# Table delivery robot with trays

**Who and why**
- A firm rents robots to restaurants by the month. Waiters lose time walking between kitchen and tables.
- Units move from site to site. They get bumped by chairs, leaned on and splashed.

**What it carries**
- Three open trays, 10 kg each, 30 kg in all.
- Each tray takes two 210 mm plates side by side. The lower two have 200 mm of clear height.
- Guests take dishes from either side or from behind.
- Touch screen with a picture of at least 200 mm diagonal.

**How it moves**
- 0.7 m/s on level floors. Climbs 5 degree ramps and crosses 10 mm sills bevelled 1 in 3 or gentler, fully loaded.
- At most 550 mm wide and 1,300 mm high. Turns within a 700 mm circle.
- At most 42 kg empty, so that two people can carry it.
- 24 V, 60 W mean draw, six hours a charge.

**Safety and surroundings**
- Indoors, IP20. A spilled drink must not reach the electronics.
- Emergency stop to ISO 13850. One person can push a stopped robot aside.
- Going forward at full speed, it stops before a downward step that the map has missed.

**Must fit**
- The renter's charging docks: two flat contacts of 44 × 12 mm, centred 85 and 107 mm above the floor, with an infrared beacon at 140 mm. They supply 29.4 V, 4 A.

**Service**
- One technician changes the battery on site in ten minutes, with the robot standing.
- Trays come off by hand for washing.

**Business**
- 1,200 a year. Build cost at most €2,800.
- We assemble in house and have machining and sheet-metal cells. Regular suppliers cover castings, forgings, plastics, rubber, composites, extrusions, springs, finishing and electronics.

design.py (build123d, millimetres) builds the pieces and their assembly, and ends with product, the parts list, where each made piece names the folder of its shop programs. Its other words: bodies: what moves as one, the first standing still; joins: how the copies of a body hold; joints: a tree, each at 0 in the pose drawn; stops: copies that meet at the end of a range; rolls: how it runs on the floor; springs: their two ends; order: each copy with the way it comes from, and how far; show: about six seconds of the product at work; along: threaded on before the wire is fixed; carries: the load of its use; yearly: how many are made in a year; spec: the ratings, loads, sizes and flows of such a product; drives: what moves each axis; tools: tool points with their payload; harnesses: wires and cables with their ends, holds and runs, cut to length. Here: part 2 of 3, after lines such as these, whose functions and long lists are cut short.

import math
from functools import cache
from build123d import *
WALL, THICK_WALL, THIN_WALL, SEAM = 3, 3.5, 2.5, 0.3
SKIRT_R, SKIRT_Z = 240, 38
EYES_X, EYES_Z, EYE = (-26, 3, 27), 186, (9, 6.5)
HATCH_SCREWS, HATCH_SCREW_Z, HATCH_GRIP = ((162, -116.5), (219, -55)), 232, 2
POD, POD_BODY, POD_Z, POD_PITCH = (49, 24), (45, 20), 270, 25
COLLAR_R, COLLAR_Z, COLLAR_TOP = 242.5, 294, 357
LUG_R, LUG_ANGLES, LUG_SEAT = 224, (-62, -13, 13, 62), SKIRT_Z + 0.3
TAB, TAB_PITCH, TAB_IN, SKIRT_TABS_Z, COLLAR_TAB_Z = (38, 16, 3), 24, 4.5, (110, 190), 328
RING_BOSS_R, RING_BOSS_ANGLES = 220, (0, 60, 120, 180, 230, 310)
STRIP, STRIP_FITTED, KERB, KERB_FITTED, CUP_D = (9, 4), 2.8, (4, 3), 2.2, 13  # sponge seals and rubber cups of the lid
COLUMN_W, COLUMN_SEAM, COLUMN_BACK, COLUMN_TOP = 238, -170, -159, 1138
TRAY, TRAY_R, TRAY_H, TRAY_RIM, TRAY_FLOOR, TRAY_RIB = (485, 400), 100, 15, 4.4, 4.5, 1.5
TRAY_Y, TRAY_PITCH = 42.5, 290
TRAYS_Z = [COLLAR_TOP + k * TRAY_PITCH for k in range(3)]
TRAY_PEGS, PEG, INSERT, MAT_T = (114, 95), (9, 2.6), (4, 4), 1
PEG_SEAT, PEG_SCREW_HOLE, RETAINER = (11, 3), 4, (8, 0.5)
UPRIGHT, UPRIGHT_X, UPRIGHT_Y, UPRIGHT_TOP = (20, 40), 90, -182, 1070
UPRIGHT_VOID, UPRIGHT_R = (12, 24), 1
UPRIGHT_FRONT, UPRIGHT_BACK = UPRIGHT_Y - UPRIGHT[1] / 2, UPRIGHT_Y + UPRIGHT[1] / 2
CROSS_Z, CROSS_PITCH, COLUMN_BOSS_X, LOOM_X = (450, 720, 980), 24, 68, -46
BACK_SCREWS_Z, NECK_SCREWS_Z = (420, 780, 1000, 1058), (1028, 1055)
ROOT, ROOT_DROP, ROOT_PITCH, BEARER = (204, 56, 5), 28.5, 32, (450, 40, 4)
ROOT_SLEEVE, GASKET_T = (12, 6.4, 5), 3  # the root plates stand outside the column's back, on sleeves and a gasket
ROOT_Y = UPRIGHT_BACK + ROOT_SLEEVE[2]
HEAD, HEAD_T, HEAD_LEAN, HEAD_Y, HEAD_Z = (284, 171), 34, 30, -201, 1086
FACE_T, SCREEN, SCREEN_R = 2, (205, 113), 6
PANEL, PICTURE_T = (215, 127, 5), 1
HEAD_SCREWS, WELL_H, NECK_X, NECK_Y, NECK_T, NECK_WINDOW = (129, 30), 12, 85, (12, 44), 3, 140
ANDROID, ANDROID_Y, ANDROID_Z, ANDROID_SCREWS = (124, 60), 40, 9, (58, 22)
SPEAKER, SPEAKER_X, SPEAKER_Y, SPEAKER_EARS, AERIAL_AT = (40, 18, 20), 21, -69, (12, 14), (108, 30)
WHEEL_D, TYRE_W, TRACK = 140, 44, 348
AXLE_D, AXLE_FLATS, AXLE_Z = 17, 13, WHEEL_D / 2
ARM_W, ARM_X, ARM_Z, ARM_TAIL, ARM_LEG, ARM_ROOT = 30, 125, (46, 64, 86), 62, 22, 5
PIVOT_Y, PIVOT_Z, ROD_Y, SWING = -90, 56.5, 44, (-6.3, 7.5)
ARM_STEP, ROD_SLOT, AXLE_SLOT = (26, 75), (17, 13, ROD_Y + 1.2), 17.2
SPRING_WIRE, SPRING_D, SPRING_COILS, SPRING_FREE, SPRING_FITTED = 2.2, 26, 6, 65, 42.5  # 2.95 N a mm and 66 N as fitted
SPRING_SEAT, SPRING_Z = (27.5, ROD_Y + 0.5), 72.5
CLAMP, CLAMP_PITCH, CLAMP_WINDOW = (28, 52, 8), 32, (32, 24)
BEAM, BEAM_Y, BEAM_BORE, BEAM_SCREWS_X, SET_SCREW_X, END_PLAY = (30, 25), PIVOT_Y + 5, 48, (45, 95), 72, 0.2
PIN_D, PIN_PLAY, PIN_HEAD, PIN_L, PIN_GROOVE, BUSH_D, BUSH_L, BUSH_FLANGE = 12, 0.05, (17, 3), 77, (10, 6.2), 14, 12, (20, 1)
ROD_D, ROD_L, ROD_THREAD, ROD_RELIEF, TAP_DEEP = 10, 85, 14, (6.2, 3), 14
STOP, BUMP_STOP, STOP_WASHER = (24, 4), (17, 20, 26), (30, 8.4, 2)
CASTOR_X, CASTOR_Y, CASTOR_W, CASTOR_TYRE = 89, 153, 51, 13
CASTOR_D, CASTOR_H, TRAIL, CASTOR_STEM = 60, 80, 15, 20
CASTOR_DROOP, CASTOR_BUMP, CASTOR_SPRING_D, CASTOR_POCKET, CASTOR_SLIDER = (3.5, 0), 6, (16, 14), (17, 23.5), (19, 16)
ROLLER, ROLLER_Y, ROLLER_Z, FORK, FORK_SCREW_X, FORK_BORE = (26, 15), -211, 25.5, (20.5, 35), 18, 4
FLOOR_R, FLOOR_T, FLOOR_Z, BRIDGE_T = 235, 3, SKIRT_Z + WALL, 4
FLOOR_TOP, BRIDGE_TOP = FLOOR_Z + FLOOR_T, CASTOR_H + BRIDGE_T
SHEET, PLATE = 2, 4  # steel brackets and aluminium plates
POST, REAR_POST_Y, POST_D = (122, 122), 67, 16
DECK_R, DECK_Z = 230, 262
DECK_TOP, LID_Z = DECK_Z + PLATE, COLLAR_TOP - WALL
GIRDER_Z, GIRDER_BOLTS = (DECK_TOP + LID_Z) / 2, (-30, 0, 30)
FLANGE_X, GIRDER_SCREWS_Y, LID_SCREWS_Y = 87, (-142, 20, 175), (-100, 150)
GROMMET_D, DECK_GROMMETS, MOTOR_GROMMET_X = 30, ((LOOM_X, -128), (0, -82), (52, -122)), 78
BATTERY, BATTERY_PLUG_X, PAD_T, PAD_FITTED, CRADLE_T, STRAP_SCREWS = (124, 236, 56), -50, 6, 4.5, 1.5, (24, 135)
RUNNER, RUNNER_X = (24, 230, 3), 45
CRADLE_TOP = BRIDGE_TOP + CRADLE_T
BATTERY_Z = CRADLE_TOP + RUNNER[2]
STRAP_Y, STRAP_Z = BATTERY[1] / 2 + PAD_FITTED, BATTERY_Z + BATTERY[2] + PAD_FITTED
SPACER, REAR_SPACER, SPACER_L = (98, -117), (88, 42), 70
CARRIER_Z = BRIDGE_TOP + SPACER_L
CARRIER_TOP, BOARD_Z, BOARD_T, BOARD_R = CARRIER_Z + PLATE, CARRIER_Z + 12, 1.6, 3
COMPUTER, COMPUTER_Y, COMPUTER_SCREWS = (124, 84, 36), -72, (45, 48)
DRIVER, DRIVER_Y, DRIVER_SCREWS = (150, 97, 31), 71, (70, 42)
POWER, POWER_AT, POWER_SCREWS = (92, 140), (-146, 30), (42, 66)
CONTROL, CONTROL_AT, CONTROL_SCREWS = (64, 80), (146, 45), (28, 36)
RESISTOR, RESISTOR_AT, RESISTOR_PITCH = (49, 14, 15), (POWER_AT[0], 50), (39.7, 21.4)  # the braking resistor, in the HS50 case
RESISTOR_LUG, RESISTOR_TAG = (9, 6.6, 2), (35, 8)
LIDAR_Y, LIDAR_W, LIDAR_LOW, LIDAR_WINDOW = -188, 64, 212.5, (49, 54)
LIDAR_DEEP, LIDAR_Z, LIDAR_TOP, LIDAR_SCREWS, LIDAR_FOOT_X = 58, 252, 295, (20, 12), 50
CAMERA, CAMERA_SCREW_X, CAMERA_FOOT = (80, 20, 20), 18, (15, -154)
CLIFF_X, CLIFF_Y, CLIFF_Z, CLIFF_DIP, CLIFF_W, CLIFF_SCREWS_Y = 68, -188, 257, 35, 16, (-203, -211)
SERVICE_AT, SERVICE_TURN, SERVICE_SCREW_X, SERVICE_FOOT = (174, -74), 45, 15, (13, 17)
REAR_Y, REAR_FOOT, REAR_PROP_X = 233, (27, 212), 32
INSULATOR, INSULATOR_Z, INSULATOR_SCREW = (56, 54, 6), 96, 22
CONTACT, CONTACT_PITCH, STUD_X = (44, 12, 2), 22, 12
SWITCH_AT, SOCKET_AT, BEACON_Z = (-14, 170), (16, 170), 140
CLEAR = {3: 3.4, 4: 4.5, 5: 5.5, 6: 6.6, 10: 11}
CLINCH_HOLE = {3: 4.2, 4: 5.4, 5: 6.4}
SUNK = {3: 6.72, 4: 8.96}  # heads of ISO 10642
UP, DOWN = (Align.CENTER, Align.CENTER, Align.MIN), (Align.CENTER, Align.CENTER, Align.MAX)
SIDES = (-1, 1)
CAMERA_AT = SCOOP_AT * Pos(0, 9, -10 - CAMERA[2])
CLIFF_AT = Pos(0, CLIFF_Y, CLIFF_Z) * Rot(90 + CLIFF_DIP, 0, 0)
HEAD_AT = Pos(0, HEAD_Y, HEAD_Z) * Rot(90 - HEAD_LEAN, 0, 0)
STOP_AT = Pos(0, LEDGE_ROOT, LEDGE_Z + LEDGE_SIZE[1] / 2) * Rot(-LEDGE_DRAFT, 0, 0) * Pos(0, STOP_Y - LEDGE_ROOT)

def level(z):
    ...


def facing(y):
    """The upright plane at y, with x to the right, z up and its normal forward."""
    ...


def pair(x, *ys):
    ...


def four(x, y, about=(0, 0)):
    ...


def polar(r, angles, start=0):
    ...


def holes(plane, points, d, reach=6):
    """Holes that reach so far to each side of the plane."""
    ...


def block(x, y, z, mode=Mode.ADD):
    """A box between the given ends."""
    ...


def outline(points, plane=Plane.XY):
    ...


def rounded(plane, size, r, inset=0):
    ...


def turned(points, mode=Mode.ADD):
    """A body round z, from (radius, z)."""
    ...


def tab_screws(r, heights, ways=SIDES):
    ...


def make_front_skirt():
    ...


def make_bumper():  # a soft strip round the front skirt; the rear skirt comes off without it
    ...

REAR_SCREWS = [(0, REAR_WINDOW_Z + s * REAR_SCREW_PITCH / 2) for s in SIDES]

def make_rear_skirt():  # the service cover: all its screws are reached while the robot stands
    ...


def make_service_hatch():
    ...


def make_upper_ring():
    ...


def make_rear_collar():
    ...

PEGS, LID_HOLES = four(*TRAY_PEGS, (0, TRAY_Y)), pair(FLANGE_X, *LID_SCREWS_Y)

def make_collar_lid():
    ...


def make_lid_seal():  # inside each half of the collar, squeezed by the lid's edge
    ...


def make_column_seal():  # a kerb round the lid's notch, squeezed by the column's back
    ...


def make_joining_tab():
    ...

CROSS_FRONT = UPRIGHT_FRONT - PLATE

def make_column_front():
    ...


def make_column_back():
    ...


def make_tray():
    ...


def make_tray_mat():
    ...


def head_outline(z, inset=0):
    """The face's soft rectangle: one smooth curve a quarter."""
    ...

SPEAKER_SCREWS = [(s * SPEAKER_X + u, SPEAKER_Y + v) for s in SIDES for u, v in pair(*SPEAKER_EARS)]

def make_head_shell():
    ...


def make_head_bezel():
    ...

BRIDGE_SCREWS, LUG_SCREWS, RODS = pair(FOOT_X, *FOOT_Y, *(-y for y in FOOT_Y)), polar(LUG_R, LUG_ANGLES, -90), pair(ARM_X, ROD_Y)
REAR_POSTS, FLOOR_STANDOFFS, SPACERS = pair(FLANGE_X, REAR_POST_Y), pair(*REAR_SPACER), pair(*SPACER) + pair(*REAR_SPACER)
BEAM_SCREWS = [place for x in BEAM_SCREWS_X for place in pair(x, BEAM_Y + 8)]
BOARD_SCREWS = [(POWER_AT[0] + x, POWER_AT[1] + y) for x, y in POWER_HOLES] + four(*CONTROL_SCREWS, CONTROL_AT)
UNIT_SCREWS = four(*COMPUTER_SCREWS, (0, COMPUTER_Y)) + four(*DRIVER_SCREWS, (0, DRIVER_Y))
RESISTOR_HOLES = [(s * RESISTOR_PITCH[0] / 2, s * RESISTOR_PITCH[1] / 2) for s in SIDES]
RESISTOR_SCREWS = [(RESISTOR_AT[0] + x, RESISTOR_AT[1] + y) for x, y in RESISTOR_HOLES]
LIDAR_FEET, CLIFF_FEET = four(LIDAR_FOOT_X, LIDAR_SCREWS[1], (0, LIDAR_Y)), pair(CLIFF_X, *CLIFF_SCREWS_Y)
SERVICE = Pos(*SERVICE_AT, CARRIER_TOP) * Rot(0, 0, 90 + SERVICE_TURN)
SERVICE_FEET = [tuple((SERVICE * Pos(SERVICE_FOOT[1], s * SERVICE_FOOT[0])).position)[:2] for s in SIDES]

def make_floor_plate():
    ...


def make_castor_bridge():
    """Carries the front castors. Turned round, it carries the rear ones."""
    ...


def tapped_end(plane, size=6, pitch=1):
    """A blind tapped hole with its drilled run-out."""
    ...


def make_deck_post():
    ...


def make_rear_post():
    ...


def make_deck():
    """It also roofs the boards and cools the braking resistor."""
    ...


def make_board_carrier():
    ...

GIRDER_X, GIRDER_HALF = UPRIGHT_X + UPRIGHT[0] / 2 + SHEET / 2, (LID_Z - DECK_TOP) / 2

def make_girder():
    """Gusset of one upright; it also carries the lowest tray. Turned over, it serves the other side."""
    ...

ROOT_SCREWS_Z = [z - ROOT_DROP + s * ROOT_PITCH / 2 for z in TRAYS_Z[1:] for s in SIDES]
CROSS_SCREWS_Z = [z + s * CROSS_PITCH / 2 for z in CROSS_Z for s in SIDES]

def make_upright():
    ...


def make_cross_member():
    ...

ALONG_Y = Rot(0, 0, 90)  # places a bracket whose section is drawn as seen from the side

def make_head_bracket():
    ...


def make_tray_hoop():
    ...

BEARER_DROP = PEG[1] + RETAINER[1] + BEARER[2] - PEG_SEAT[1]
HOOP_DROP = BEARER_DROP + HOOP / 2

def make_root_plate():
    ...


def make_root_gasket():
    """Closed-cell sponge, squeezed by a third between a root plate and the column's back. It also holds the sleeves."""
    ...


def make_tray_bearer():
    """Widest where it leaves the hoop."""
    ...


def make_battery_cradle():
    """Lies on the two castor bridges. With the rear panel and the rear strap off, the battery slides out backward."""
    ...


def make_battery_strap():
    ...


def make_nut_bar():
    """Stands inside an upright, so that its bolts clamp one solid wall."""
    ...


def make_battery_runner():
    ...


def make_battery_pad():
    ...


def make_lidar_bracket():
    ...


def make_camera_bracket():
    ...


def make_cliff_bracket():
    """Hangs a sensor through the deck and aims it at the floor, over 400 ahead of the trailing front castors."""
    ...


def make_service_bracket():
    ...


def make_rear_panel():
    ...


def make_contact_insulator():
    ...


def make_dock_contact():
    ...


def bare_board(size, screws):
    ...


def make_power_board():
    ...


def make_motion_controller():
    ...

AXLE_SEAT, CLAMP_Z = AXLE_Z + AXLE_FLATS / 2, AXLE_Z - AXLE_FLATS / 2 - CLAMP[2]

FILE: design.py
LEG_FRONT, LEG_BACK = PIVOT_Y - ARM_LEG / 2, PIVOT_Y + ARM_LEG / 2
BEAM_END, PIN_X = (ARM_X + s * (ARM_W / 2 + BUSH_FLANGE[1] + END_PLAY) for s in SIDES)


def make_swing_arm():
    across, (foot, belly, top), (step_y, step_z) = (-ARM_W / 2, ARM_W / 2), ARM_Z, ARM_STEP
    side = [(LEG_FRONT, foot), (LEG_BACK, foot), (LEG_BACK, belly), (ARM_TAIL, belly), (ARM_TAIL, step_z), ARM_STEP, (step_y, top), (LEG_FRONT, top)]
    with BuildPart() as arm:
        extrude(outline(side, Plane.YZ), ARM_W / 2, both=True)
        fillet(arm.edges().filter_by(Axis.X).sort_by_distance((0, LEG_BACK, belly))[0], ARM_ROOT)
        block(across, (-AXLE_SLOT / 2, AXLE_SLOT / 2), (belly, AXLE_SEAT), Mode.SUBTRACT)
        holes(level(step_z), [(0, SPRING_SEAT[1])], SPRING_SEAT[0], step_z - SPRING_Z)
        with BuildSketch(level(belly)):  # round the guide rod
            with Locations((0, ROD_SLOT[2])):
                SlotOverall(*ROD_SLOT[:2], rotation=90)
        extrude(amount=top - belly, mode=Mode.SUBTRACT)
        holes(level(top), [(0, s * CLAMP_PITCH / 2) for s in SIDES], 6, top - belly)
        holes(Plane.YZ, [(PIVOT_Y, PIVOT_Z)], BUSH_D, ARM_W)  # H7
        for s in SIDES:
            with Locations(Pos(s * ARM_W / 2, PIVOT_Y, PIVOT_Z) * Rot(0, 90 * s, 0)):
                Cone(BUSH_D / 2 - 0.5, BUSH_D / 2 + 0.5, 1, align=DOWN, mode=Mode.SUBTRACT)
    return arm.part


def make_pivot_beam():
    """Both pivots are reamed in this one bar, which keeps the drive wheels parallel."""
    back = BEAM_Y + BEAM[0] / 2
    with BuildPart() as beam:
        with Locations((0, BEAM_Y)):
            Box(2 * BEAM_END, *BEAM)
        for s in SIDES:
            mouth = Pos(s * BEAM_END, PIVOT_Y) * Rot(0, 90 * s, 0)
            with Locations(mouth):
                Cylinder(PIN_D / 2, BEAM_BORE, align=DOWN, mode=Mode.SUBTRACT)  # H7
                Cone(PIN_D / 2 - 0.5, PIN_D / 2 + 0.5, 1, align=DOWN, mode=Mode.SUBTRACT)
            with Locations(mouth * Pos(0, 0, -BEAM_BORE)):
                Cone(0, PIN_D / 2, 0.3 * PIN_D, align=DOWN, mode=Mode.SUBTRACT)
        holes(Plane.XY, BEAM_SCREWS, 6, BEAM[1])
        holes(facing(back), pair(SET_SCREW_X, 0), 6, back - PIVOT_Y)
    return beam.part


def make_pivot_pin():  # a set screw bears in its groove
    r, (head, high), (groove, wide) = (PIN_D - PIN_PLAY) / 2, PIN_HEAD, PIN_GROOVE
    at = PIN_X - SET_SCREW_X - wide / 2
    with BuildPart() as pin:
        turned([(0, -high), (head / 2, -high), (head / 2, 0), (r, 0), (r, at), (groove / 2, at), (groove / 2, at + wide), (r, at + wide),
                (r, PIN_L - 1), (r - 1, PIN_L), (0, PIN_L)])
    return pin.part


def make_guide_rod():
    shoulder, (neck, wide) = ROD_L - ROD_THREAD, ROD_RELIEF
    with BuildPart() as rod:
        turned([(0, 0), (ROD_D / 2, 0), (ROD_D / 2, shoulder), (neck / 2, shoulder), (neck / 2, shoulder + wide), (4, shoulder + wide),
                (4, ROD_L - 1), (3, ROD_L), (0, ROD_L)])
        tapped_end(Plane.XY.reverse())
    return rod.part


def tube(outer, inner, low, high):
    with BuildPart() as ring:
        turned([(inner / 2, low), (outer / 2, low), (outer / 2, high), (inner / 2, high)])
    return ring.part


def make_rubber_stop():
    return tube(STOP[0], ROD_D - 0.5, 0, STOP[1])


def make_bump_stop():  # it also centres the spring's upper end
    (tip, root, high), bore = BUMP_STOP, ROD_D - 0.5
    with BuildPart() as stop:
        turned([(bore / 2, 0), (tip / 2, 0), (root / 2, high), (bore / 2, high)])
    return stop.part


def make_suspension_spring():
    return tube(SPRING_D, SPRING_D - 2 * SPRING_WIRE, 0, SPRING_FITTED)


def make_axle_clamp():
    with BuildPart() as clamp:
        extrude(rounded(Plane.XY, CLAMP, 3), CLAMP[2])
        holes(Plane.XY, [(0, s * CLAMP_PITCH / 2) for s in SIDES], CLEAR[6], 8)
    return clamp.part


def fork_pocket():
    with BuildPart() as pocket:
        extrude(rounded(level(FLOOR_Z - ROLLER_Z), FORK, 3, 2), ROLLER_Z - FLOOR_Z - 5, taper=1)
    return pocket.part


def make_roller_fork():
    """About the roller's axis."""
    top = FLOOR_Z - ROLLER_Z
    with BuildPart() as fork:
        extrude(rounded(level(top), FORK, 3, -0.3), -top - 5, taper=1)
        extrude(rounded(level(top), (2 * FORK_SCREW_X + 14, FORK[1] + 4), 5), -WALL)
        add(fork_pocket(), mode=Mode.SUBTRACT)
        for s in SIDES:
            extrude(outline([(5 * s, -6), (11 * s, 0), (20 * s, 0), (20 * s, -6)], Plane.YZ), FORK[0], both=True, mode=Mode.SUBTRACT)
        holes(level(top), pair(FORK_SCREW_X, 0), CLEAR[4], WALL)
        holes(Plane.YZ, [(0, 0)], FORK_BORE, FORK[0])
    return fork.part


def make_roller_pin():
    with BuildPart() as pin:
        Cylinder(FORK_BORE / 2, 20)
        chamfer(pin.edges().filter_by(GeomType.CIRCLE), 0.3)
        with BuildSketch(level(8.2)), PolarLocations(1.85, 16):  # knurl
            RegularPolygon(0.3, 3)
        extrude(amount=1.5)
    return pin.part


def make_roller():
    r, half = ROLLER[0] / 2, ROLLER[1] / 2
    side = [(2.25, half), (4.6, half), (4.8, 1.5), (r - 3.6, 1.5), (r - 3.4, half), (r - 1, half), (r - 0.15, half - 1)]
    with BuildPart() as roller:
        turned([(2.15, 0), *side, (r, 0), *[(x, -z) for x, z in side[::-1]]])
    return roller.part


# ---------------------------------------------------------------- bought: hub motor, along z, outer face up

HUB_BEARINGS = (-22, 16)
STACK, STATOR_R, TEETH, MAGNETS = (-9, 13), 48.5, 24, 20
MAGNET_R, MAGNET_T = STATOR_R + 0.5, 1.5  # N35; the rest of the rotor's wall is its steel ring
TOOTH_STEP, COIL_W, COIL_EYE = 360 / TEETH, 8.6, 5.8
HALL, HALL_R, HALL_Z = (1.5, 4, 7.5), STATOR_R - 0.9, STACK[0] - 4.5
AXLE_END = ARM_X - ARM_W / 2 - TRACK / 2


def make_hub_motor_axle():
    with BuildPart() as axle:
        turned([(4.5, AXLE_END), (AXLE_D / 2, AXLE_END), (AXLE_D / 2, -12), (10.5, -12), (10.5, 16), (AXLE_D / 2, 16), (AXLE_D / 2, 26), (0, 26), (0, -9), (4.5, -9)])
        for s in SIDES:
            block((s * AXLE_FLATS / 2, s * AXLE_D), (-10, 10), (AXLE_END, AXLE_END + ARM_W), Mode.SUBTRACT)
        block((-4.5, 4.5), (-AXLE_D, AXLE_D), (-12, STACK[0]), Mode.SUBTRACT)  # the leads leave the bore beside the stator
    return axle.part


def hall_sensors(play, mode):
    """They stand on legs in the mouths of every second slot, and face the magnets."""
    with Locations((0, 0, HALL_Z)), PolarLocations(HALL_R, 3, 10.5 * TOOTH_STEP, 6 * TOOTH_STEP):
        Box(*(size + play for size in HALL), align=UP, mode=mode)


def make_hub_motor_stator():
    with BuildPart() as stator:
        with BuildSketch(level(STACK[0])):
            Circle(STATOR_R)
            Circle(10.5, mode=Mode.SUBTRACT)
            with PolarLocations(0, TEETH, 180 / TEETH):
                Polygon((32, -1.4), (46, -3.2), (46.5, -1), (50, -1), (50, 1), (46.5, 1), (46, 3.2), (32, 1.4), align=None, mode=Mode.SUBTRACT)
            with PolarLocations(20, 6):
                Circle(6, mode=Mode.SUBTRACT)
        extrude(amount=STACK[1] - STACK[0])
        hall_sensors(0.4, Mode.SUBTRACT)
    return stator.part


def make_hub_motor_winding():
    long = STACK[1] - STACK[0]
    with BuildPart() as coil:
        with BuildSketch(Plane.YZ.offset(33).shift_origin((33, 0, sum(STACK) / 2))):
            RectangleRounded(COIL_W, long + 7, 3.5)
            Rectangle(COIL_EYE, long, mode=Mode.SUBTRACT)
        extrude(amount=12)
    with BuildPart() as winding:
        turned([(30, STACK[0] - 4.5), (35, STACK[0] - 4.5), (35, STACK[0] - 2), (30, STACK[0] - 2)])  # the phases' links
        with PolarLocations(0, TEETH):
            add(coil.part)
    return winding.part


def make_hub_motor_encoder():
    with BuildPart() as board:
        turned([(24, STACK[0] - 6), (STATOR_R, STACK[0] - 6), (STATOR_R, HALL_Z), (24, HALL_Z)])
        hall_sensors(0, Mode.ADD)
        with Locations((29, 0, STACK[0] - 6)):  # reader
            Box(7, 12, 2, align=DOWN)
    return board.part


def make_hub_motor_rotor():
    with BuildPart() as rotor:
        with BuildSketch(level(STACK[0])):
            Circle(54)
            Circle(MAGNET_R, mode=Mode.SUBTRACT)
            with PolarLocations(MAGNET_R, MAGNETS):
                Rectangle(2 * MAGNET_T, 1.5, mode=Mode.SUBTRACT)
        extrude(amount=STACK[1] - STACK[0])
    return rotor.part


def make_hub_motor_shell():
    with BuildPart() as shell:
        turned([(54, -20), (58, -20), (58, 22), (55, 22), (44, 31), (0, 31), (0, 28), (15, 28), (15, 26), (17.5, 26), (17.5, 16), (22, 16), (22, 28),
                (43, 28), (54, 19)])
    return shell.part


def make_hub_motor_cover():
    with BuildPart() as cover:
        turned([(9, -25), (22, -25), (24, -23.5), (56, -23.5), (58, -22), (58, -20), (54, -20), (54, -17), (48, -17), (48, -20), (32, -20), (32, -18), (26, -18),
                (26, -20), (22, -20), (22, -12), (17.5, -12), (17.5, -22), (15, -22), (15, -23), (9, -23)])
        with Locations((0, 0, -23.5)), PolarLocations(51.5, 6):  # screw heads
            Cylinder(3, 1, align=DOWN)
    return cover.part


def make_tyre():
    with BuildPart() as tyre:
        Cylinder(WHEEL_D / 2, TYRE_W)
        fillet(tyre.edges().filter_by(GeomType.CIRCLE), 4)
        Cylinder(58, TYRE_W, mode=Mode.SUBTRACT)
    return tyre.part


# ---------------------------------------------------------------- bought: sprung castor, from its seat, trailing toward +y

CASTOR_HUB = Pos(0, TRAIL, CASTOR_D / 2 - CASTOR_H)
CASTOR_AXLE, CASTOR_SPRING_AT = CASTOR_HUB * Rot(0, 90, 0), CASTOR_HUB * Pos(0, 0, CASTOR_SLIDER[1] / 2)

def make_castor_stem():
    with BuildPart() as stem:
        turned([(0, CASTOR_STEM), (4, CASTOR_STEM), (5, CASTOR_STEM - 1), (5, -4), (14, -4), (14, -9), (4, -9), (4, -32), (0, -32)])
        with BuildSketch():
            RegularPolygon(9.5, 6, major_radius=False)
        extrude(amount=-4)
    return stem.part


def make_castor_body():
    axle, wide, (slider, high) = CASTOR_D / 2 - CASTOR_H, CASTOR_W - 2 * CASTOR_TYRE - 1, CASTOR_SLIDER
    droop, bump = -CASTOR_DROOP[0], CASTOR_BUMP
    with BuildPart() as body:
        with BuildSketch(Plane.YZ):
            with Locations((TRAIL, axle + 1.5)):
                Circle(24)
            Polygon((-8, -12.5), (TRAIL - 23, axle), (TRAIL + 18, axle + 15), (TRAIL + 11, -12.5), align=None)
        extrude(amount=wide / 2, both=True)
        with BuildSketch(Plane.YZ):  # hood over the leading side
            with Locations((TRAIL, axle + bump)):
                Circle(CASTOR_D / 2 + 3)
                Circle(CASTOR_D / 2 + 1, mode=Mode.SUBTRACT)
            with Locations((TRAIL + 8, axle + bump + 2)):
                Rectangle(CASTOR_D, CASTOR_D, align=(Align.MAX, Align.MIN), mode=Mode.INTERSECT)
        extrude(amount=CASTOR_W / 2 + 1, both=True)
        turned([(0, -9.1), (15, -9.1), (15, -13), (0, -13)])
        holes(Plane.XY, [(0, 0)], 8.1, 32.2)
        with Locations(CASTOR_HUB * Pos(0, 0, droop - high / 2)):  # guide of the slider, whose ends stop it
            Cylinder(slider / 2 + 0.1, high + bump - droop, align=UP, mode=Mode.SUBTRACT)
        with Locations(CASTOR_SPRING_AT):
            Cylinder(CASTOR_POCKET[0] / 2, CASTOR_POCKET[1], align=UP, mode=Mode.SUBTRACT)
        with BuildSketch(Plane.YZ):
            with Locations((TRAIL, axle + (bump + droop) / 2)):
                SlotCenterToCenter(bump - droop, 9, rotation=90)
        extrude(amount=wide / 2, both=True, mode=Mode.SUBTRACT)
    return body.part


def castor_slider(droop):  # carries the axle
    with BuildPart() as slider:
        with Locations((0, 0, CASTOR_SLIDER[1] / 2)):
            Cylinder(CASTOR_SLIDER[0] / 2, CASTOR_SLIDER[1] + CASTOR_DROOP[0] - droop, align=DOWN)
        holes(Plane.YZ, [(0, 0)], 8.1, CASTOR_SLIDER[0])
    return slider.part


def make_castor_wheels():
    r, out = CASTOR_D / 2, CASTOR_W / 2
    side = [(4, out - CASTOR_TYRE), (r, out - CASTOR_TYRE), (r, out), (r - 7, out), (r - 9, out - 2), (9, out - 2), (8, out), (0, out)]
    with BuildPart() as wheels:
        turned([(x, -z) for x, z in side[::-1]] + side)
        fillet(wheels.edges().filter_by(GeomType.CIRCLE).filter_by(lambda e: e.radius > r - 1), 3)
    return wheels.part


# ---------------------------------------------------------------- bought: sensors and electrics

def make_lidar():
    x, back = (-LIDAR_W / 2, LIDAR_W / 2), LIDAR_DEEP / 2
    with BuildPart() as lidar:
        extrude(rounded(level(LIDAR_Z), (LIDAR_W, LIDAR_DEEP), 3), LIDAR_TOP - LIDAR_Z)
        block(x, (back - 6, back), (LIDAR_LOW, LIDAR_Z))  # the spine behind the window
        block(x, (back - 6, back - 5), (226, 228), Mode.SUBTRACT)
        add(make_lidar_window(), mode=Mode.SUBTRACT)
        holes(level(LIDAR_TOP), four(*LIDAR_SCREWS), 3, 8)
    return lidar.part


def make_lidar_window():
    with BuildPart() as window:
        turned([(0, LIDAR_LOW), (LIDAR_WINDOW[0] / 2, LIDAR_LOW), (LIDAR_WINDOW[1] / 2, LIDAR_Z), (0, LIDAR_Z)])
        fillet(window.edges().sort_by(Axis.Z)[0], 2)
    return window.part


POD_STEP = 11


def make_ultrasonic_pod():
    """From the ring's skin, looking along z."""
    with BuildPart() as pod:
        with BuildSketch(level(1)):
            SlotOverall(*POD)
        extrude(amount=-3)
        with Locations(Pos(0, 0, -SKIRT_R) * Rot(90, 0, 0)):
            Cylinder(SKIRT_R - 0.15, 40, mode=Mode.SUBTRACT)
        with BuildSketch():
            SlotOverall(*POD_BODY)
        extrude(amount=-19)
        block((0, POD_BODY[0]), (-POD_BODY[1], POD_BODY[1]), (-POD_STEP, -20), Mode.SUBTRACT)  # the lead leaves this step backward, inside the window's outline
        for s in SIDES:  # snap barbs
            edge = s * POD_BODY[1] / 2
            extrude(outline([(edge - s, -3.6), (edge + 0.7 * s, -3.6), (edge, -8), (edge - s, -8)], Plane.YZ), 4, both=True)
        for d, mode in ((19, Mode.SUBTRACT), (15.5, Mode.ADD)):
            with Locations(*[(x, 0, 1) for x, _ in pair(POD_PITCH / 2, 0)]):
                Cylinder(d / 2, 10, align=DOWN, mode=mode)
    return pod.part


def make_depth_camera():
    with BuildPart() as camera:
        extrude(rounded(Plane.XY, CAMERA, 5), CAMERA[2])
        with Locations(*[(x, 0, CAMERA[2]) for x in EYES_X]):
            Cylinder(6.5, 6, align=UP)
        holes(Plane.XY, pair(CAMERA_SCREW_X, 0), 3, 8)
    return camera.part


def make_cliff_sensor():
    with BuildPart() as sensor:
        turned([(0, -16), (4, -16), (4, 0), (5.5, 0), (5.5, 6), (3.5, 6), (3.5, 5.5), (0, 5.5)])
    return sensor.part


def make_battery():
    with BuildPart() as pack:
        Box(*BATTERY, align=UP)
        fillet(pack.edges(), 4)
        with Locations((BATTERY_PLUG_X, BATTERY[1] / 2, BATTERY[2] / 2)):
            Box(16, 6, 9)  # XT60 socket
        with BuildSketch(Plane.YZ.offset(-BATTERY_PLUG_X)):  # pull loop of webbing
            with Locations((BATTERY[1] / 2, BATTERY[2] / 2)):
                SlotOverall(60, 44)
                SlotOverall(57, 41, mode=Mode.SUBTRACT)
        extrude(amount=7.5, both=True)
    return pack.part


COMPUTER_PORTS, PORT_Z = (-26, 0, 26), 16


def make_computer():
    with BuildPart() as case:
        extrude(rounded(Plane.XY, COMPUTER, 4), COMPUTER[2])
        extrude(rounded(Plane.XY, (2 * COMPUTER_SCREWS[0] + 14, 2 * COMPUTER_SCREWS[1] + 10), 3), SHEET)
        with Locations((0, 0, COMPUTER[2])), GridLocations(8, 0, 14, 1):
            Box(5, COMPUTER[1], 8, align=DOWN, mode=Mode.SUBTRACT)
        with Locations(*[(x, y, PORT_Z) for x, y in pair(COMPUTER[0] / 2, *COMPUTER_PORTS)]):  # socket shells
            Box(2, 17, 14)
        holes(Plane.XY, four(*COMPUTER_SCREWS), CLEAR[3])
    return case.part


LEDGE = 14


def make_servo_driver():
    with BuildPart() as case:
        extrude(rounded(Plane.XY, DRIVER, 3), SHEET)
        Box(DRIVER[0] - 20, DRIVER[1], LEDGE, align=UP)
        Box(DRIVER[0] - 64, DRIVER[1] - 40, DRIVER[2], align=UP)
        with Locations((0, 0, DRIVER[2])), GridLocations(8, 0, 10, 1):
            Box(4, DRIVER[1], 6, align=DOWN, mode=Mode.SUBTRACT)
        for x, y, w, d in DRIVER_SOCKETS.values():
            with Locations((x, y, LEDGE)):
                Box(w, d, 6, align=UP)
        holes(Plane.XY, four(*DRIVER_SCREWS), CLEAR[3])
    return case.part


DRIVER_SOCKETS = {"phases -1": (-55, -14, 7, 14), "phases 1": (55, -14, 7, 14), "encoder -1": (-55, 12, 7, 14), "encoder 1": (55, 12, 7, 14),
                  "supply": (-30, 39, 17, 9), "control": (30, 39, 14, 7)}


def make_braking_resistor():  # hangs from its seat
    (long, wide, high), (reach, drop) = RESISTOR, RESISTOR_TAG
    with BuildPart() as resistor:
        Box(long, wide, high, align=DOWN)
        chamfer(resistor.edges().filter_by(Axis.X).group_by(Axis.Z)[0], 3)
        for s, (x, y) in zip(SIDES, RESISTOR_HOLES):
            block((x - s * RESISTOR_LUG[0] / 2, s * long / 2), (0, y + s * RESISTOR_LUG[1] / 2), (-RESISTOR_LUG[2], 0))
        with Locations((0, 0, -drop)):  # solder tags
            Box(2 * reach, 1, 4)
        holes(Plane.XY, RESISTOR_HOLES, 3.2)
    return resistor.part


def make_service_socket():
    with BuildPart() as socket:
        with BuildSketch():
            SlotCenterToCenter(2 * SERVICE_SCREW_X, 10)
        extrude(amount=-8)
        extrude(rounded(Plane.XY, (20, 12), 2), -26)
        Box(12.5, 5.1, 10, align=DOWN, mode=Mode.SUBTRACT)  # USB-A
        holes(Plane.XY, pair(SERVICE_SCREW_X, 0), 3, 8)
    return socket.part


def make_display():
    with BuildPart() as module:
        extrude(rounded(Plane.XY, PANEL, 2), -PANEL[2])
        block((-45, 45), (-59, -29), (-PANEL[2] - 5, -PANEL[2]))  # timing and touch controller
    return module.part


def make_display_cell():
    with BuildPart() as cell:
        extrude(rounded(level(FACE_T), SCREEN, SCREEN_R), -PICTURE_T)
    return cell.part


def make_touch_screen():
    """One cover glass over the whole face, with the display bonded behind it."""
    with BuildPart() as glass:
        extrude(head_outline(0), FACE_T, dir=(0, 0, 1))
        add(make_display_cell(), mode=Mode.SUBTRACT)
    return glass.part


ANDROID_SOCKETS = {"supply": (-50, 8), "network": (-38, 12), "sound": (-12, 12), "display": (38, 22)}


def make_android_board():
    with BuildPart() as board:
        add(bare_board(ANDROID, four(*ANDROID_SCREWS)))
        for x, wide in ANDROID_SOCKETS.values():
            block((x - wide / 2, x + wide / 2), (-ANDROID[1] / 2, 7 - ANDROID[1] / 2), (BOARD_T, BOARD_T + 6))
        with Locations((-10, 6, BOARD_T)):  # heat sink of the processor, and memory
            Box(32, 28, 8, align=UP)
            with Locations((0, 0, 2)), GridLocations(5, 0, 6, 1):
                Box(3, 28, 6, align=UP, mode=Mode.SUBTRACT)
            with GridLocations(56, 16, 2, 2):
                Box(13, 10, 1.2, align=UP)
    return board.part


def make_loudspeaker():  # boxed, sounding toward -y
    with BuildPart() as box:
        with Locations((0, 0, -6)):
            Box(*SPEAKER, align=UP)
        extrude(rounded(Plane((0, SPEAKER_EARS[1] - 3, 0)), (2 * SPEAKER_EARS[0] + 9, 15), 3), BOARD_T)
        holes(Plane.XY, pair(*SPEAKER_EARS), 3.2)
        with BuildSketch(facing(-SPEAKER[1] / 2)):
            with Locations((0, 4)):
                SlotOverall(34, 15)
        extrude(amount=-2, mode=Mode.SUBTRACT)
    return box.part


def make_aerial():
    with BuildPart() as aerial:
        extrude(rounded(Plane.XY, (12, 44), 1), 0.8)
    return aerial.part


def make_stop_button_body():
    with BuildPart() as body:
        turned([(0, -13), (11, -13), (11, 0), (14.75, 0), (14.75, 10), (13.75, 11), (9.1, 11), (9.1, 3), (0, 3)])
        block((10, 12.6), (-1.4, 1.4), (-2.5, 0))  # key
    return body.part


def make_stop_button_head():
    with BuildPart() as head:
        turned([(0, 8), (9, 8), (9, 20), (20, 20), (20, 39), (0, 39)])
        fillet(head.edges().sort_by(Axis.Z)[-1], 9)
    return head.part


def make_stop_button_contacts():
    with BuildPart() as contacts:
        extrude(rounded(level(-13), (29.5, 29.5), 2), -6)
        with Locations((0, 0, -19)), GridLocations(0, 10, 1, 2):
            Box(38, 9.7, 28, align=DOWN)
    return contacts.part


def make_power_switch_body():
    with BuildPart() as body:
        turned([(0, -14), (9.85, -14), (9.85, 0), (11.5, 0), (11.5, 1), (10.5, 2), (0, 2)])
        for s in SIDES:
            extrude(outline([(9 * s, -SHEET), (10.6 * s, -SHEET), (9.4 * s, -13), (9 * s, -13)], Plane.XZ), 2.5, both=True)
        block((-0.9, 0.9), (-10.7, -9), (-6, 0))  # key
        Sphere(8.5, mode=Mode.SUBTRACT)
        with Locations((0, 0, -14)), GridLocations(0, 7, 1, 2):
            Box(4.8, 0.8, 8, align=DOWN)
    return body.part


def make_power_switch_rocker():
    with BuildPart() as rocker:
        Sphere(8.3)
        extrude(outline([(-9, -4), (9, -4), (9, 5), (0, 1.8), (-9, 1.8)], Plane.YZ), 9, both=True, mode=Mode.INTERSECT)
    return rocker.part


def make_charging_socket():  # barrel 5.5 x 2.5
    with BuildPart() as socket:
        turned([(0, -14), (6, -14), (6, 0), (6.9, 0), (6.9, 2), (3.15, 2), (3.15, -8), (1.2, -8), (1.2, 1), (0, 1)])
        with Locations((0, 0, -14)), GridLocations(0, 6, 1, 2):
            Box(2.2, 0.4, 4.5, align=DOWN)
    return socket.part


def make_docking_receiver():
    with BuildPart() as receiver:
        turned([(0, -16), (6, -16), (6, 0), (7.5, 0), (7.5, 4), (0, 4)])
        fillet(receiver.edges().sort_by(Axis.Z)[-1], 3)
    return receiver.part


# ---------------------------------------------------------------- what the trays carry

def make_drink_can():
    with BuildPart() as can:
        turned([(0, 5), (21, 3), (23, 0), (25, 0), (30, 7), (30, 109), (25.5, 117), (26, 120), (24.5, 120), (24, 116), (0, 116)])
    return can.part


def make_dinner_plate():
    with BuildPart() as plate:
        turned([(0, 0), (58, 0), (82, 14), (112, 22), (112, 25), (81, 18), (57, 4), (0, 4)])
    return plate.part


def make_platter():
    with BuildPart() as platter:
        loft([rounded(level(z), (190, 170), 30, inset) for z, inset in ((0, 24), (19, 0))])
        loft([rounded(level(z), (190, 170), 30, inset) for z, inset in ((5, 25), (19, 6))], mode=Mode.SUBTRACT)
    return platter.part


# ---------------------------------------------------------------- standard parts

HEADS = {"ISO4762": {6: (10, 6, 5)}, "ISO7380": {3: (5.7, 1.65, 2), 4: (7.6, 2.2, 2.5), 5: (9.5, 2.75, 3), 6: (10.5, 3.3, 4)},
         "ISO10642": {3: (SUNK[3], 0, 2), 4: (SUNK[4], 0, 2.5)}, "TAPPING": {2.2: (4.2, 1.8, 1.5), 2.9: (5.5, 2.4, 2), 3.9: (7.4, 3.2, 2.5)}}


def hexagon(z, flats):
    return outline(polar(flats / math.sqrt(3), range(0, 360, 60)), level(z))


@cache
def screw(standard, d, long):
    (across, high, key), r = HEADS[standard][d], d / 2
    head = {"ISO4762": [(r, 0), (across / 2, 0), (across / 2, high - 0.5), (across / 2 - 0.5, high)], "ISO10642": [(r, r - across / 2), (across / 2, 0)],
            "ISO7380": [(r, 0), (across / 2, 0), (across / 2, 0.2 * high), (0.4 * across, 0.65 * high), (0.24 * across, high)],
            "TAPPING": [(r, 0), (across / 2, 0), (across / 2, 0.6 * high), (0.34 * across, high)]}[standard]
    tip = [(0.1 * d, -long), (r, 0.8 * d - long)] if standard == "TAPPING" else [(0.8 * r, -long), (r, 0.1 * d - long)]
    with BuildPart() as part:
        turned([(0, -long), *tip, *head, (0, high)])
        extrude(hexagon(high, key), -0.55 * key, mode=Mode.SUBTRACT)
    return part.part


@cache
def nut(d, flats, high, collar=0):
    with BuildPart() as part:
        extrude(hexagon(0, flats), high)
        if collar:
            Cylinder(0.46 * flats, high + collar, align=UP)
        holes(Plane.XY, [(0, 0)], d, 20)
    return part.part


@cache
def clinch_nut(d):
    across, high = {3: (6.3, 1.5), 4: (7.9, 2), 5: (8.7, 2)}[d]
    with BuildPart() as part:
        turned([(d / 2, -0.9), (CLINCH_HOLE[d] / 2, -0.9), (CLINCH_HOLE[d] / 2, 0), (across / 2, 0), (across / 2, high), (d / 2, high)])
    return part.part


def hexagon_standoff(flats, long, stud, deep):
    with BuildPart() as spacer:
        extrude(hexagon(0, flats), long)
        Cylinder(2, stud, align=DOWN)
        holes(level(long), [(0, 0)], 4, deep)
    return spacer.part


def thumb_screw(d, long, disc, high, waist=0):
    with BuildPart() as part:
        Cylinder(d / 2, long, align=DOWN)
        if waist:
            add(tube(2 * d, 0.75 * d, -waist, 0), mode=Mode.SUBTRACT)
        Cylinder(d, high, align=UP)
        with Locations((0, 0, high)):
            Cylinder(2 * d, disc, align=DOWN)
        chamfer(part.edges().group_by(Axis.Z)[0] + part.edges().group_by(Axis.Z)[-1], 0.1 * d)
    return part.part


SET_SCREW_L, CAPTIVE_WAIST = 12, 2


def make_set_screw():
    with BuildPart() as part:
        turned([(0, -SET_SCREW_L), (2.4, -SET_SCREW_L), (3, 0.6 - SET_SCREW_L), (3, 0), (0, 0)])
        extrude(hexagon(0, 3), -3.9, mode=Mode.SUBTRACT)
    return part.part


def make_pivot_bush():
    (flange, t), nose = BUSH_FLANGE, BUSH_FLANGE[1] - BUSH_L
    with BuildPart() as bush:
        turned([(PIN_D / 2, nose), (BUSH_D / 2 - 0.4, nose), (BUSH_D / 2, nose + 0.8), (BUSH_D / 2, 0), (flange / 2, 0), (flange / 2, t), (PIN_D / 2, t)])
    return bush.part


def make_tray_cup():
    r, bore = CUP_D / 2, PEG[0] / 2 - 0.25
    with BuildPart() as cup:
        turned([(0, -6), (r - 0.5, -6), (r + 0.7, -WALL), (r, -WALL), (r, 0), (r + 1.5, 0), (r + 1.5, 1), (bore + 0.7, 1), (bore, 0), (bore, -4.5), (0, -4.5)])
    return cup.part


def make_grommet():
    r = GROMMET_D / 2
    with BuildPart() as grommet:
        turned([(r - 2, -2), (r + 1, -2), (r + 2, 0), (r, 0), (r, PLATE), (r + 2, PLATE), (r + 1, PLATE + 2), (r - 2, PLATE + 2), (r - 3, PLATE), (r - 3, 0)])
    return grommet.part


# ---------------------------------------------------------------- where the copies stand

def above(points, z, frame=Pos()):
    return [frame * Pos(x, y, z) for x, y in points]


def below(points, z, frame=Pos()):
    return [frame * Pos(x, y, z) * Rot(180, 0, 0) for x, y in points]


def ahead(points, y):
    return [Pos(x, y, z) * Rot(90, 0, 0) for x, z in points]


def astern(points, y):
    return [Pos(x, y, z) * Rot(-90, 0, 0) for x, z in points]


def outward(x, y, *zs, way=1):
    return [Pos(s * x, y, z) * Rot(0, 90 * s * way, 0) for z in zs for s in SIDES]


HUBS, PINS = outward(TRACK / 2, 0, AXLE_Z), outward(PIN_X, PIVOT_Y, PIVOT_Z, way=-1)
BEARINGS = [hub * Pos(0, 0, z) for hub in HUBS for z in HUB_BEARINGS]
CASTORS, CLIFFS, ROD_SHOULDER = above(four(CASTOR_X, CASTOR_Y), CASTOR_H), above(pair(CLIFF_X, 0), 0, CLIFF_AT), FLOOR_TOP + ROD_L - ROD_THREAD
UNDER_DECK = Pos(*RESISTOR_AT, DECK_Z)
ROLLER_AT, POD_AT = Pos(0, ROLLER_Y, ROLLER_Z), ahead([(0, POD_Z)], -SKIRT_R)[0]
GLASS_AT, SWITCH = HEAD_AT * Pos(0, 0, HEAD_T - FACE_T), astern([SWITCH_AT], REAR_Y)[0]
SOCKET, BEACON, DOCK = astern([SOCKET_AT, (0, BEACON_Z), (0, INSULATOR_Z)], REAR_Y)
USB_AT = SERVICE * Pos(SHEET, 0, HATCH_SCREW_Z - CARRIER_TOP) * Rot(0, -90, 0) * Rot(0, 0, 90)
GIRDER_HOLES, STRAPS = pair(FLANGE_X, *GIRDER_SCREWS_Y), [Rot(0, 0, 90 * s) for s in SIDES]
# Only the rear strap has a pad that presses the battery down: with that strap off, it lies free on its runners
BATTERY_PADS = [place * Rot(0, 0, 90) for place in outward(BATTERY[0] / 2, 0, CRADLE_TOP + 21)
                + [strap * outward(STRAP_Y - PAD_T, 0, BATTERY_Z + BATTERY[2] / 2)[1] for strap in STRAPS] + [STRAPS[1] * Pos(STRAP_Y - 20, 0, STRAP_Z - PAD_T)]]
FLOOR_NUTS = above(LUG_SCREWS + pair(FORK_SCREW_X, ROLLER_Y), FLOOR_TOP) + below(pair(*REAR_FOOT) + FLOOR_STANDOFFS, FLOOR_Z)
STUDS, SERVED = four(STUD_X, CONTACT_PITCH / 2), [z + TRAY_FLOOR + MAT_T for z in TRAYS_Z]

SCREWS = {  # name: standard, diameter, length, places. Liquid thread lock would crack ABS, so screws through plastic come with a patch
    "Fork screw, nylon lock patch": ("ISO7380", 4, 8, below(pair(FORK_SCREW_X, ROLLER_Y), SKIRT_Z)),
    "Suspension screw, thread lock": ("ISO7380", 6, 12, below(RODS, FLOOR_Z)),
    "Beam screw, thread lock": ("ISO7380", 6, 20, below(BEAM_SCREWS, FLOOR_Z)),
    "Axle clamp screw, thread lock": ("ISO4762", 6, 20, below(four(ARM_X, CLAMP_PITCH / 2), CLAMP_Z)),  # 3.5 N m
    "Bridge screw, thread lock": ("ISO7380", 5, 10, above(BRIDGE_SCREWS, FLOOR_TOP + BRIDGE_T)),
    "Post screw, thread lock": ("ISO7380", 6, 12, below(four(*POST), CASTOR_H) + below(REAR_POSTS, FLOOR_Z) + above(REAR_POSTS + four(*POST), DECK_TOP)),
    "Cliff bracket screw, thread lock": ("ISO7380", 3, 8, above(CLIFF_FEET, DECK_TOP + SHEET)),
    "Strap screw, thread lock": ("ISO7380", 4, 8, above(pair(STRAP_SCREWS[0], -STRAP_SCREWS[1]), CRADLE_TOP + SHEET)),
    "Insulator screw, nylon lock patch": ("ISO7380", 3, 10, above(four(INSULATOR_SCREW, INSULATOR_SCREW), INSULATOR[2], DOCK)),
    "Camera screw, thread lock": ("ISO7380", 3, 8, below(pair(CAMERA_SCREW_X, 0), -SHEET, CAMERA_AT)),
    "Camera bracket screw, thread lock": ("ISO7380", 4, 8, above(pair(*CAMERA_FOOT), BRIDGE_TOP + SHEET)),
    "Carrier screw, thread lock": ("ISO7380", 4, 10, above(SPACERS, CARRIER_TOP)),
    "Board screw, nylon lock patch": ("ISO7380", 3, 8, above(BOARD_SCREWS, BOARD_Z + BOARD_T)),
    "Unit screw, thread lock": ("ISO7380", 3, 8, above(UNIT_SCREWS + SERVICE_FEET, CARRIER_TOP + SHEET) + below(RESISTOR_SCREWS, DECK_Z - RESISTOR_LUG[2])),
    "Service socket screw, nylon lock patch": ("ISO7380", 3, 8, above(pair(SERVICE_SCREW_X, 0), SHEET, USB_AT)),
    "Girder screw, thread lock": ("ISO7380", 5, 12, below(GIRDER_HOLES, DECK_Z)),
    "Upright bolt, thread lock": ("ISO4762", 6, 16, outward(GIRDER_X + SHEET / 2, UPRIGHT_Y, *(GIRDER_Z + h for h in GIRDER_BOLTS))),
    "Cross member screw, thread lock": ("ISO7380", 5, 12, ahead(pair(UPRIGHT_X, *CROSS_SCREWS_Z), CROSS_FRONT)),
    "Head bracket screw, thread lock": ("ISO7380", 5, 12, ahead(pair(UPRIGHT_X, *NECK_SCREWS_Z), UPRIGHT_FRONT - NECK_T)),
    "Ring screw": ("TAPPING", 3.9, 13, above(polar(RING_BOSS_R, RING_BOSS_ANGLES), DECK_TOP)),
    "Lidar screw, thread lock": ("ISO7380", 3, 8, above(four(*LIDAR_SCREWS, (0, LIDAR_Y)), LIDAR_TOP + SHEET) + above(LIDAR_FEET, DECK_TOP + SHEET)),
    "Neck screw, nylon lock patch": ("ISO7380", 4, 8, above(pair(NECK_X, *NECK_Y), THIN_WALL, HEAD_AT)),
    "Head board screw": ("TAPPING", 2.9, 8, above(four(*ANDROID_SCREWS, (0, ANDROID_Y)) + SPEAKER_SCREWS, ANDROID_Z + BOARD_T, HEAD_AT)),
    "Bezel screw": ("TAPPING", 2.9, 9.5, below(four(*HEAD_SCREWS), WELL_H - THIN_WALL, HEAD_AT)),
    "Skirt screw, nylon lock patch": ("ISO7380", 4, 8, below(LUG_SCREWS, LUG_SEAT) + astern(REAR_SCREWS, REAR_Y + WALL)),
    "Tab screw, nylon lock patch": ("ISO10642", 3, 8, tab_screws(SKIRT_R, SKIRT_TABS_Z) + tab_screws(COLLAR_R, [COLLAR_TAB_Z])),
    "Hatch screw": ("TAPPING", 2.2, 6.5, [ahead([(x, HATCH_SCREW_Z)], y)[0] for x, y in HATCH_SCREWS]),
    "Lid screw, nylon lock patch": ("ISO10642", 3, 8, above(LID_HOLES, COLLAR_TOP)),
    "Column front screw": ("TAPPING", 3.9, 13, astern(pair(COLUMN_BOSS_X, *CROSS_Z), UPRIGHT_FRONT)),
    "Column back screw, nylon lock patch": ("ISO7380", 4, 10, astern(pair(UPRIGHT_X, *BACK_SCREWS_Z), COLUMN_BACK)),
    "Root screw, thread lock": ("ISO7380", 6, 20, astern(pair(UPRIGHT_X, *ROOT_SCREWS_Z), ROOT_Y + ROOT[2])),
}


def copies(places, piece):
    return [place * piece for place in places]


def screws(name):
    return copies(SCREWS[name][3], screw(*SCREWS[name][:3]))


if __name__ == "__main__":
    assembly = Compound(children=[
        Pos(0, 0, FLOOR_Z) * make_floor_plate(),  # Floor plate-1
        *copies([Pos(0, 0, FLOOR_TOP) * Rot(0, 0, turn) for turn in (0, 180)], make_castor_bridge()),  # Castor bridge
        *copies(above(four(*POST), BRIDGE_TOP), make_deck_post()),  # Deck post
        *copies(above(REAR_POSTS, FLOOR_TOP), make_rear_post()),  # Rear post
        Pos(0, 0, DECK_Z) * make_deck(),  # Deck-1
        *copies([Pos(0, 0, GIRDER_Z) * Rot(0, a, 0) * Pos(GIRDER_X, 0) for a in (180, 0)], make_girder()),  # Girder
        *copies(above(pair(UPRIGHT_X, UPRIGHT_Y), DECK_TOP), make_upright()),  # Upright
        *copies([place * Rot(0, 0, 90) for place in ahead([(0, z) for z in CROSS_Z], UPRIGHT_FRONT)], make_cross_member()),  # Cross member
        *copies(outward(UPRIGHT_X + UPRIGHT_VOID[0] / 2, UPRIGHT_Y, GIRDER_Z, way=-1), make_nut_bar()),  # Nut bar
        ALONG_Y * make_head_bracket(),  # Head bracket-1
        *copies(above(GIRDER_HOLES, DECK_TOP + SHEET) + below(BRIDGE_SCREWS, FLOOR_Z), clinch_nut(5)),  # Clinch nut M5

        *copies(below(pair(NECK_X, *NECK_Y), -NECK_T, HEAD_AT) + FLOOR_NUTS + ahead(REAR_SCREWS, REAR_Y - SHEET), clinch_nut(4)),  # Clinch nut M4
        *copies(below(LID_HOLES, LID_Z - SHEET) + below(four(INSULATOR_SCREW, INSULATOR_SCREW), -SHEET, DOCK), clinch_nut(3)),  # Clinch nut M3

        Pos(0, 0, PIVOT_Z) * make_pivot_beam(),  # Pivot beam-1
        *copies(above(pair(ARM_X, 0), 0), make_swing_arm()),  # Swing arm
        *copies([Pos(s * ARM_X, 0) * place for s in SIDES for place in outward(ARM_W / 2, PIVOT_Y, PIVOT_Z)], make_pivot_bush()),  # Pivot bush
        *copies(PINS, make_pivot_pin()),  # Pivot pin
        *copies(astern(pair(SET_SCREW_X, PIVOT_Z), PIVOT_Y + PIN_GROOVE[0] / 2 + SET_SCREW_L), make_set_screw()),  # Pin set screw, thread lock
        *copies(above(RODS, FLOOR_TOP), make_guide_rod()),  # Guide rod
        *copies(above(RODS, FLOOR_TOP), make_rubber_stop()),  # Rubber stop
        *copies(above(RODS, SPRING_Z), make_suspension_spring()),  # Suspension spring
        *copies(above(RODS, ROD_SHOULDER - BUMP_STOP[2]), make_bump_stop()),  # Bump stop
        *copies(above(RODS, ROD_SHOULDER), tube(*STOP_WASHER[:2], 0, STOP_WASHER[2])),  # Stop washer
        *copies(above(RODS, ROD_SHOULDER + STOP_WASHER[2]), nut(8, 13, 6.8, 2.4)),  # Rod nut
        *copies(above(pair(ARM_X, 0), CLAMP_Z), make_axle_clamp()),  # Axle clamp
        *copies(HUBS, make_hub_motor_axle()),  # Hub motor axle
        *copies(HUBS, make_hub_motor_stator()),  # Hub motor stator
        *copies(HUBS, make_hub_motor_winding()),  # Hub motor winding
        *copies(HUBS, make_hub_motor_encoder()),  # Hub motor encoder
        *copies(BEARINGS, tube(22.8, AXLE_D, 0, 10)),  # Hub bearing inner ring
        *copies(BEARINGS, tube(35, 22.9, 0, 10)),  # Hub bearing outer ring
        *copies(HUBS, make_hub_motor_rotor()),  # Hub motor rotor
        *copies(HUBS, make_hub_motor_shell()),  # Hub motor shell
        *copies(HUBS, make_hub_motor_cover()),  # Hub motor cover
        *copies(HUBS, make_tyre()),  # Tyre
        *copies(CASTORS, make_castor_stem()),  # Castor stem
        *copies(CASTORS, make_castor_body()),  # Castor body
        *copies([castor * CASTOR_SPRING_AT for castor in CASTORS[:2]], tube(CASTOR_SPRING_D[0], 0, 0, CASTOR_POCKET[1])),  # Front castor spring
        *copies([castor * CASTOR_SPRING_AT for castor in CASTORS[2:]], tube(CASTOR_SPRING_D[1], 0, 0, CASTOR_POCKET[1])),  # Rear castor spring
        *copies([castor * CASTOR_HUB for castor in CASTORS[:2]], castor_slider(CASTOR_DROOP[0])),  # Front castor slider
        *copies([castor * CASTOR_HUB for castor in CASTORS[2:]], castor_slider(CASTOR_DROOP[1])),  # Rear castor slider
        *copies([castor * CASTOR_AXLE for castor in CASTORS], make_castor_wheels()),  # Castor wheels
        *copies(above(four(CASTOR_X, CASTOR_Y), BRIDGE_TOP), nut(10, 16, 8.4, 3)),  # Castor nut
        ROLLER_AT * make_roller_fork(),  # Roller fork-1
        ROLLER_AT * Rot(0, 90, 0) * make_roller(),  # Roller-1
        ROLLER_AT * Rot(0, 90, 0) * make_roller_pin(),  # Roller pin-1

        *copies(above(FLOOR_STANDOFFS, FLOOR_TOP), hexagon_standoff(7, BRIDGE_TOP - FLOOR_TOP, 8, 8)),  # Floor standoff
        Pos(0, 0, BRIDGE_TOP) * make_battery_cradle(),  # Battery cradle-1
        *copies(above(pair(RUNNER_X, 0), CRADLE_TOP), make_battery_runner()),  # Battery runner
        Pos(0, 0, BATTERY_Z) * make_battery(),  # Battery-1
        *copies(BATTERY_PADS, make_battery_pad()),  # Battery pad
        *copies([Pos(0, 0, CRADLE_TOP) * strap for strap in STRAPS], make_battery_strap()),  # Battery strap
        *copies(above(SPACERS, BRIDGE_TOP), hexagon_standoff(8, SPACER_L, 6, 10)),  # Carrier spacer
        Pos(0, 0, CARRIER_Z) * make_board_carrier(),  # Board carrier-1
        *copies(above(BOARD_SCREWS, CARRIER_Z), tube(CLINCH_HOLE[3], 3, 0, BOARD_Z - CARRIER_Z)),  # Board standoff
        *copies(above(pair(MOTOR_GROMMET_X, 0), CARRIER_Z) + above(DECK_GROMMETS, DECK_Z), make_grommet()),  # Grommet
        Pos(*POWER_AT, BOARD_Z) * make_power_board(),  # Power board-1
        Pos(*CONTROL_AT, BOARD_Z) * make_motion_controller(),  # Motion controller-1
        Pos(0, COMPUTER_Y, CARRIER_TOP) * make_computer(),  # Navigation computer-1
        Pos(0, DRIVER_Y, CARRIER_TOP) * make_servo_driver(),  # Servo driver-1
        UNDER_DECK * make_braking_resistor(),  # Braking resistor-1
        SERVICE * make_service_bracket(),  # Service bracket-1
        USB_AT * make_service_socket(),  # Service socket-1
        ALONG_Y * make_camera_bracket(),  # Camera bracket-1
        CAMERA_AT * make_depth_camera(),  # Depth camera-1
        *copies([Pos(s * CLIFF_X, 0) * ALONG_Y for s in SIDES], make_cliff_bracket()),  # Cliff bracket
        *copies(CLIFFS, make_cliff_sensor()),  # Cliff sensor
        *copies([place * Pos(0, 0, -SHEET - 4) for place in CLIFFS], nut(8, 13, 4)),  # Cliff sensor nut, thread lock
        Pos(0, LIDAR_Y, DECK_TOP) * make_lidar_bracket(),  # Lidar bracket-1
        Pos(0, LIDAR_Y) * make_lidar(),  # Lidar-1
        Pos(0, LIDAR_Y) * make_lidar_window(),  # Lidar window-1
        POD_AT * make_ultrasonic_pod(),  # Ultrasonic pod-1
        *copies(above(pair(POD_PITCH / 2, 0), 1, POD_AT), tube(19, 15.5, -10, 0)),  # Ultrasonic transducer
        ALONG_Y * make_rear_panel(),  # Rear panel-1
        DOCK * make_contact_insulator(),  # Contact insulator-1
        *copies(above([(0, s * CONTACT_PITCH / 2) for s in SIDES], INSULATOR[2], DOCK), make_dock_contact()),  # Dock contact
        *copies(below(STUDS, INSULATOR[2] + CONTACT[2], DOCK), tube(3, 0, 0, 16)),  # Contact stud
        *copies(below(STUDS, 0, DOCK), nut(3, 5.5, 2.4)),  # Contact nut, thread lock
        *copies(below(STUDS[1::2], -3.2, DOCK), nut(3, 5.5, 2.4, 1.6)),  # Terminal nut
        SWITCH * make_power_switch_body(),  # Power switch-1
        SWITCH * make_power_switch_rocker(),  # Power switch rocker-1
        SOCKET * make_charging_socket(),  # Charging socket-1
        BEACON * make_docking_receiver(),  # Docking receiver-1
        *copies([place * Pos(0, 0, -SHEET - 3) for place in (SOCKET, BEACON)], nut(12, 14, 3)),  # Panel nut
        STOP_AT * make_stop_button_body(),  # Emergency stop body-1
        STOP_AT * make_stop_button_head(),  # Emergency stop button-1
        STOP_AT * Pos(0, 0, -WALL - 6) * tube(29, 22, 0, 6),  # Emergency stop nut-1
        STOP_AT * make_stop_button_contacts(),  # Emergency stop contacts-1

        make_front_skirt(),  # Front skirt-1
        make_bumper(),  # Bumper-1
        make_rear_skirt(),  # Rear skirt-1
        make_service_hatch(),  # Service hatch-1
        make_upper_ring(),  # Upper ring-1
        make_rear_collar(),  # Rear collar-1
        Pos(0, 0, LID_Z) * make_collar_lid(),  # Collar lid-1
        *copies([Pos(0, 0, COLLAR_TOP - 0.5) * Rot(0, 0, turn) for turn in (0, 180)], make_lid_seal()),  # Lid seal
        Pos(0, 0, COLLAR_TOP) * make_column_seal(),  # Column seal-1
        *copies(above(PEGS, COLLAR_TOP), make_tray_cup()),  # Tray cup
        *copies([place * Rot(0, 0, 90) for place in outward(SKIRT_R - TAB_IN, 0, *SKIRT_TABS_Z, way=-1) + outward(COLLAR_R - TAB_IN, 0, COLLAR_TAB_Z, way=-1)], make_joining_tab()),  # Joining tab
        make_column_front(),  # Column front-1
        make_column_back(),  # Column back-1
        *copies(ahead([(0, z - ROOT_DROP) for z in TRAYS_Z[1:]], ROOT_Y + ROOT[2]), make_root_plate()),  # Root plate
        *copies(ahead([(0, z - ROOT_DROP) for z in TRAYS_Z[1:]], ROOT_Y), make_root_gasket()),  # Root gasket
        *copies(ahead(pair(UPRIGHT_X, *ROOT_SCREWS_Z), ROOT_Y), tube(*ROOT_SLEEVE[:2], 0, ROOT_SLEEVE[2])),  # Root sleeve
        *copies([Pos(0, ROOT_Y + ROOT[2], z - HOOP_DROP) for z in TRAYS_Z[1:]], make_tray_hoop()),  # Tray hoop
        *copies([Pos(0, TRAY_Y + s * TRAY_PEGS[1], z - BEARER_DROP) for z in TRAYS_Z[1:] for s in SIDES], make_tray_bearer()),  # Tray bearer
        *copies([Pos(0, TRAY_Y, z) for z in TRAYS_Z], make_tray()),  # Tray
        *copies([place for z in TRAYS_Z for place in below(PEGS, z - PEG[1])], tube(INSERT[0], 3, -INSERT[1], 0)),  # Tray insert
        *copies([place for z in TRAYS_Z[1:] for place in below(PEGS, z - BEARER_DROP)], thumb_screw(3, 6, 2.5, 2.5, CAPTIVE_WAIST)),  # Tray thumb screw, nylon lock patch
        *copies([place for z in TRAYS_Z[1:] for place in below(PEGS, z - PEG[1])], tube(RETAINER[0], 3, 0, RETAINER[1])),  # Retaining washer
        *copies([Pos(0, TRAY_Y, z + TRAY_FLOOR) for z in TRAYS_Z], make_tray_mat()),  # Tray mat

        HEAD_AT * make_head_shell(),  # Head shell-1
        HEAD_AT * make_head_bezel(),  # Head bezel-1
        GLASS_AT * make_display(),  # Display-1
        GLASS_AT * make_display_cell(),  # Display cell-1
        GLASS_AT * make_touch_screen(),  # Touch screen-1
        HEAD_AT * Pos(0, ANDROID_Y, ANDROID_Z) * make_android_board(),  # Interface board-1
        *copies(above(pair(SPEAKER_X, SPEAKER_Y), ANDROID_Z, HEAD_AT), make_loudspeaker()),  # Loudspeaker
        HEAD_AT * Pos(*AERIAL_AT, THIN_WALL) * make_aerial(),  # Aerial-1

        *copies([Pos(-158, 0, SERVED[0]), Pos(166, 136, SERVED[1])], make_drink_can()),  # Drink can
        Pos(132, 60, SERVED[0]) * make_dinner_plate(),  # Dinner plate-1
        *copies(above([(-138, 40), (78, 10)], SERVED[1]), make_platter()),  # Platter

        *screws("Fork screw, nylon lock patch"),  # Fork screw, nylon lock patch
        *screws("Suspension screw, thread lock"),  # Suspension screw, thread lock
        *screws("Beam screw, thread lock"),  # Beam screw, thread lock
        *screws("Cliff bracket screw, thread lock"),  # Cliff bracket screw, thread lock
        *screws("Axle clamp screw, thread lock"),  # Axle clamp screw, thread lock
        *screws("Bridge screw, thread lock"),  # Bridge screw, thread lock
        *screws("Post screw, thread lock"),  # Post screw, thread lock
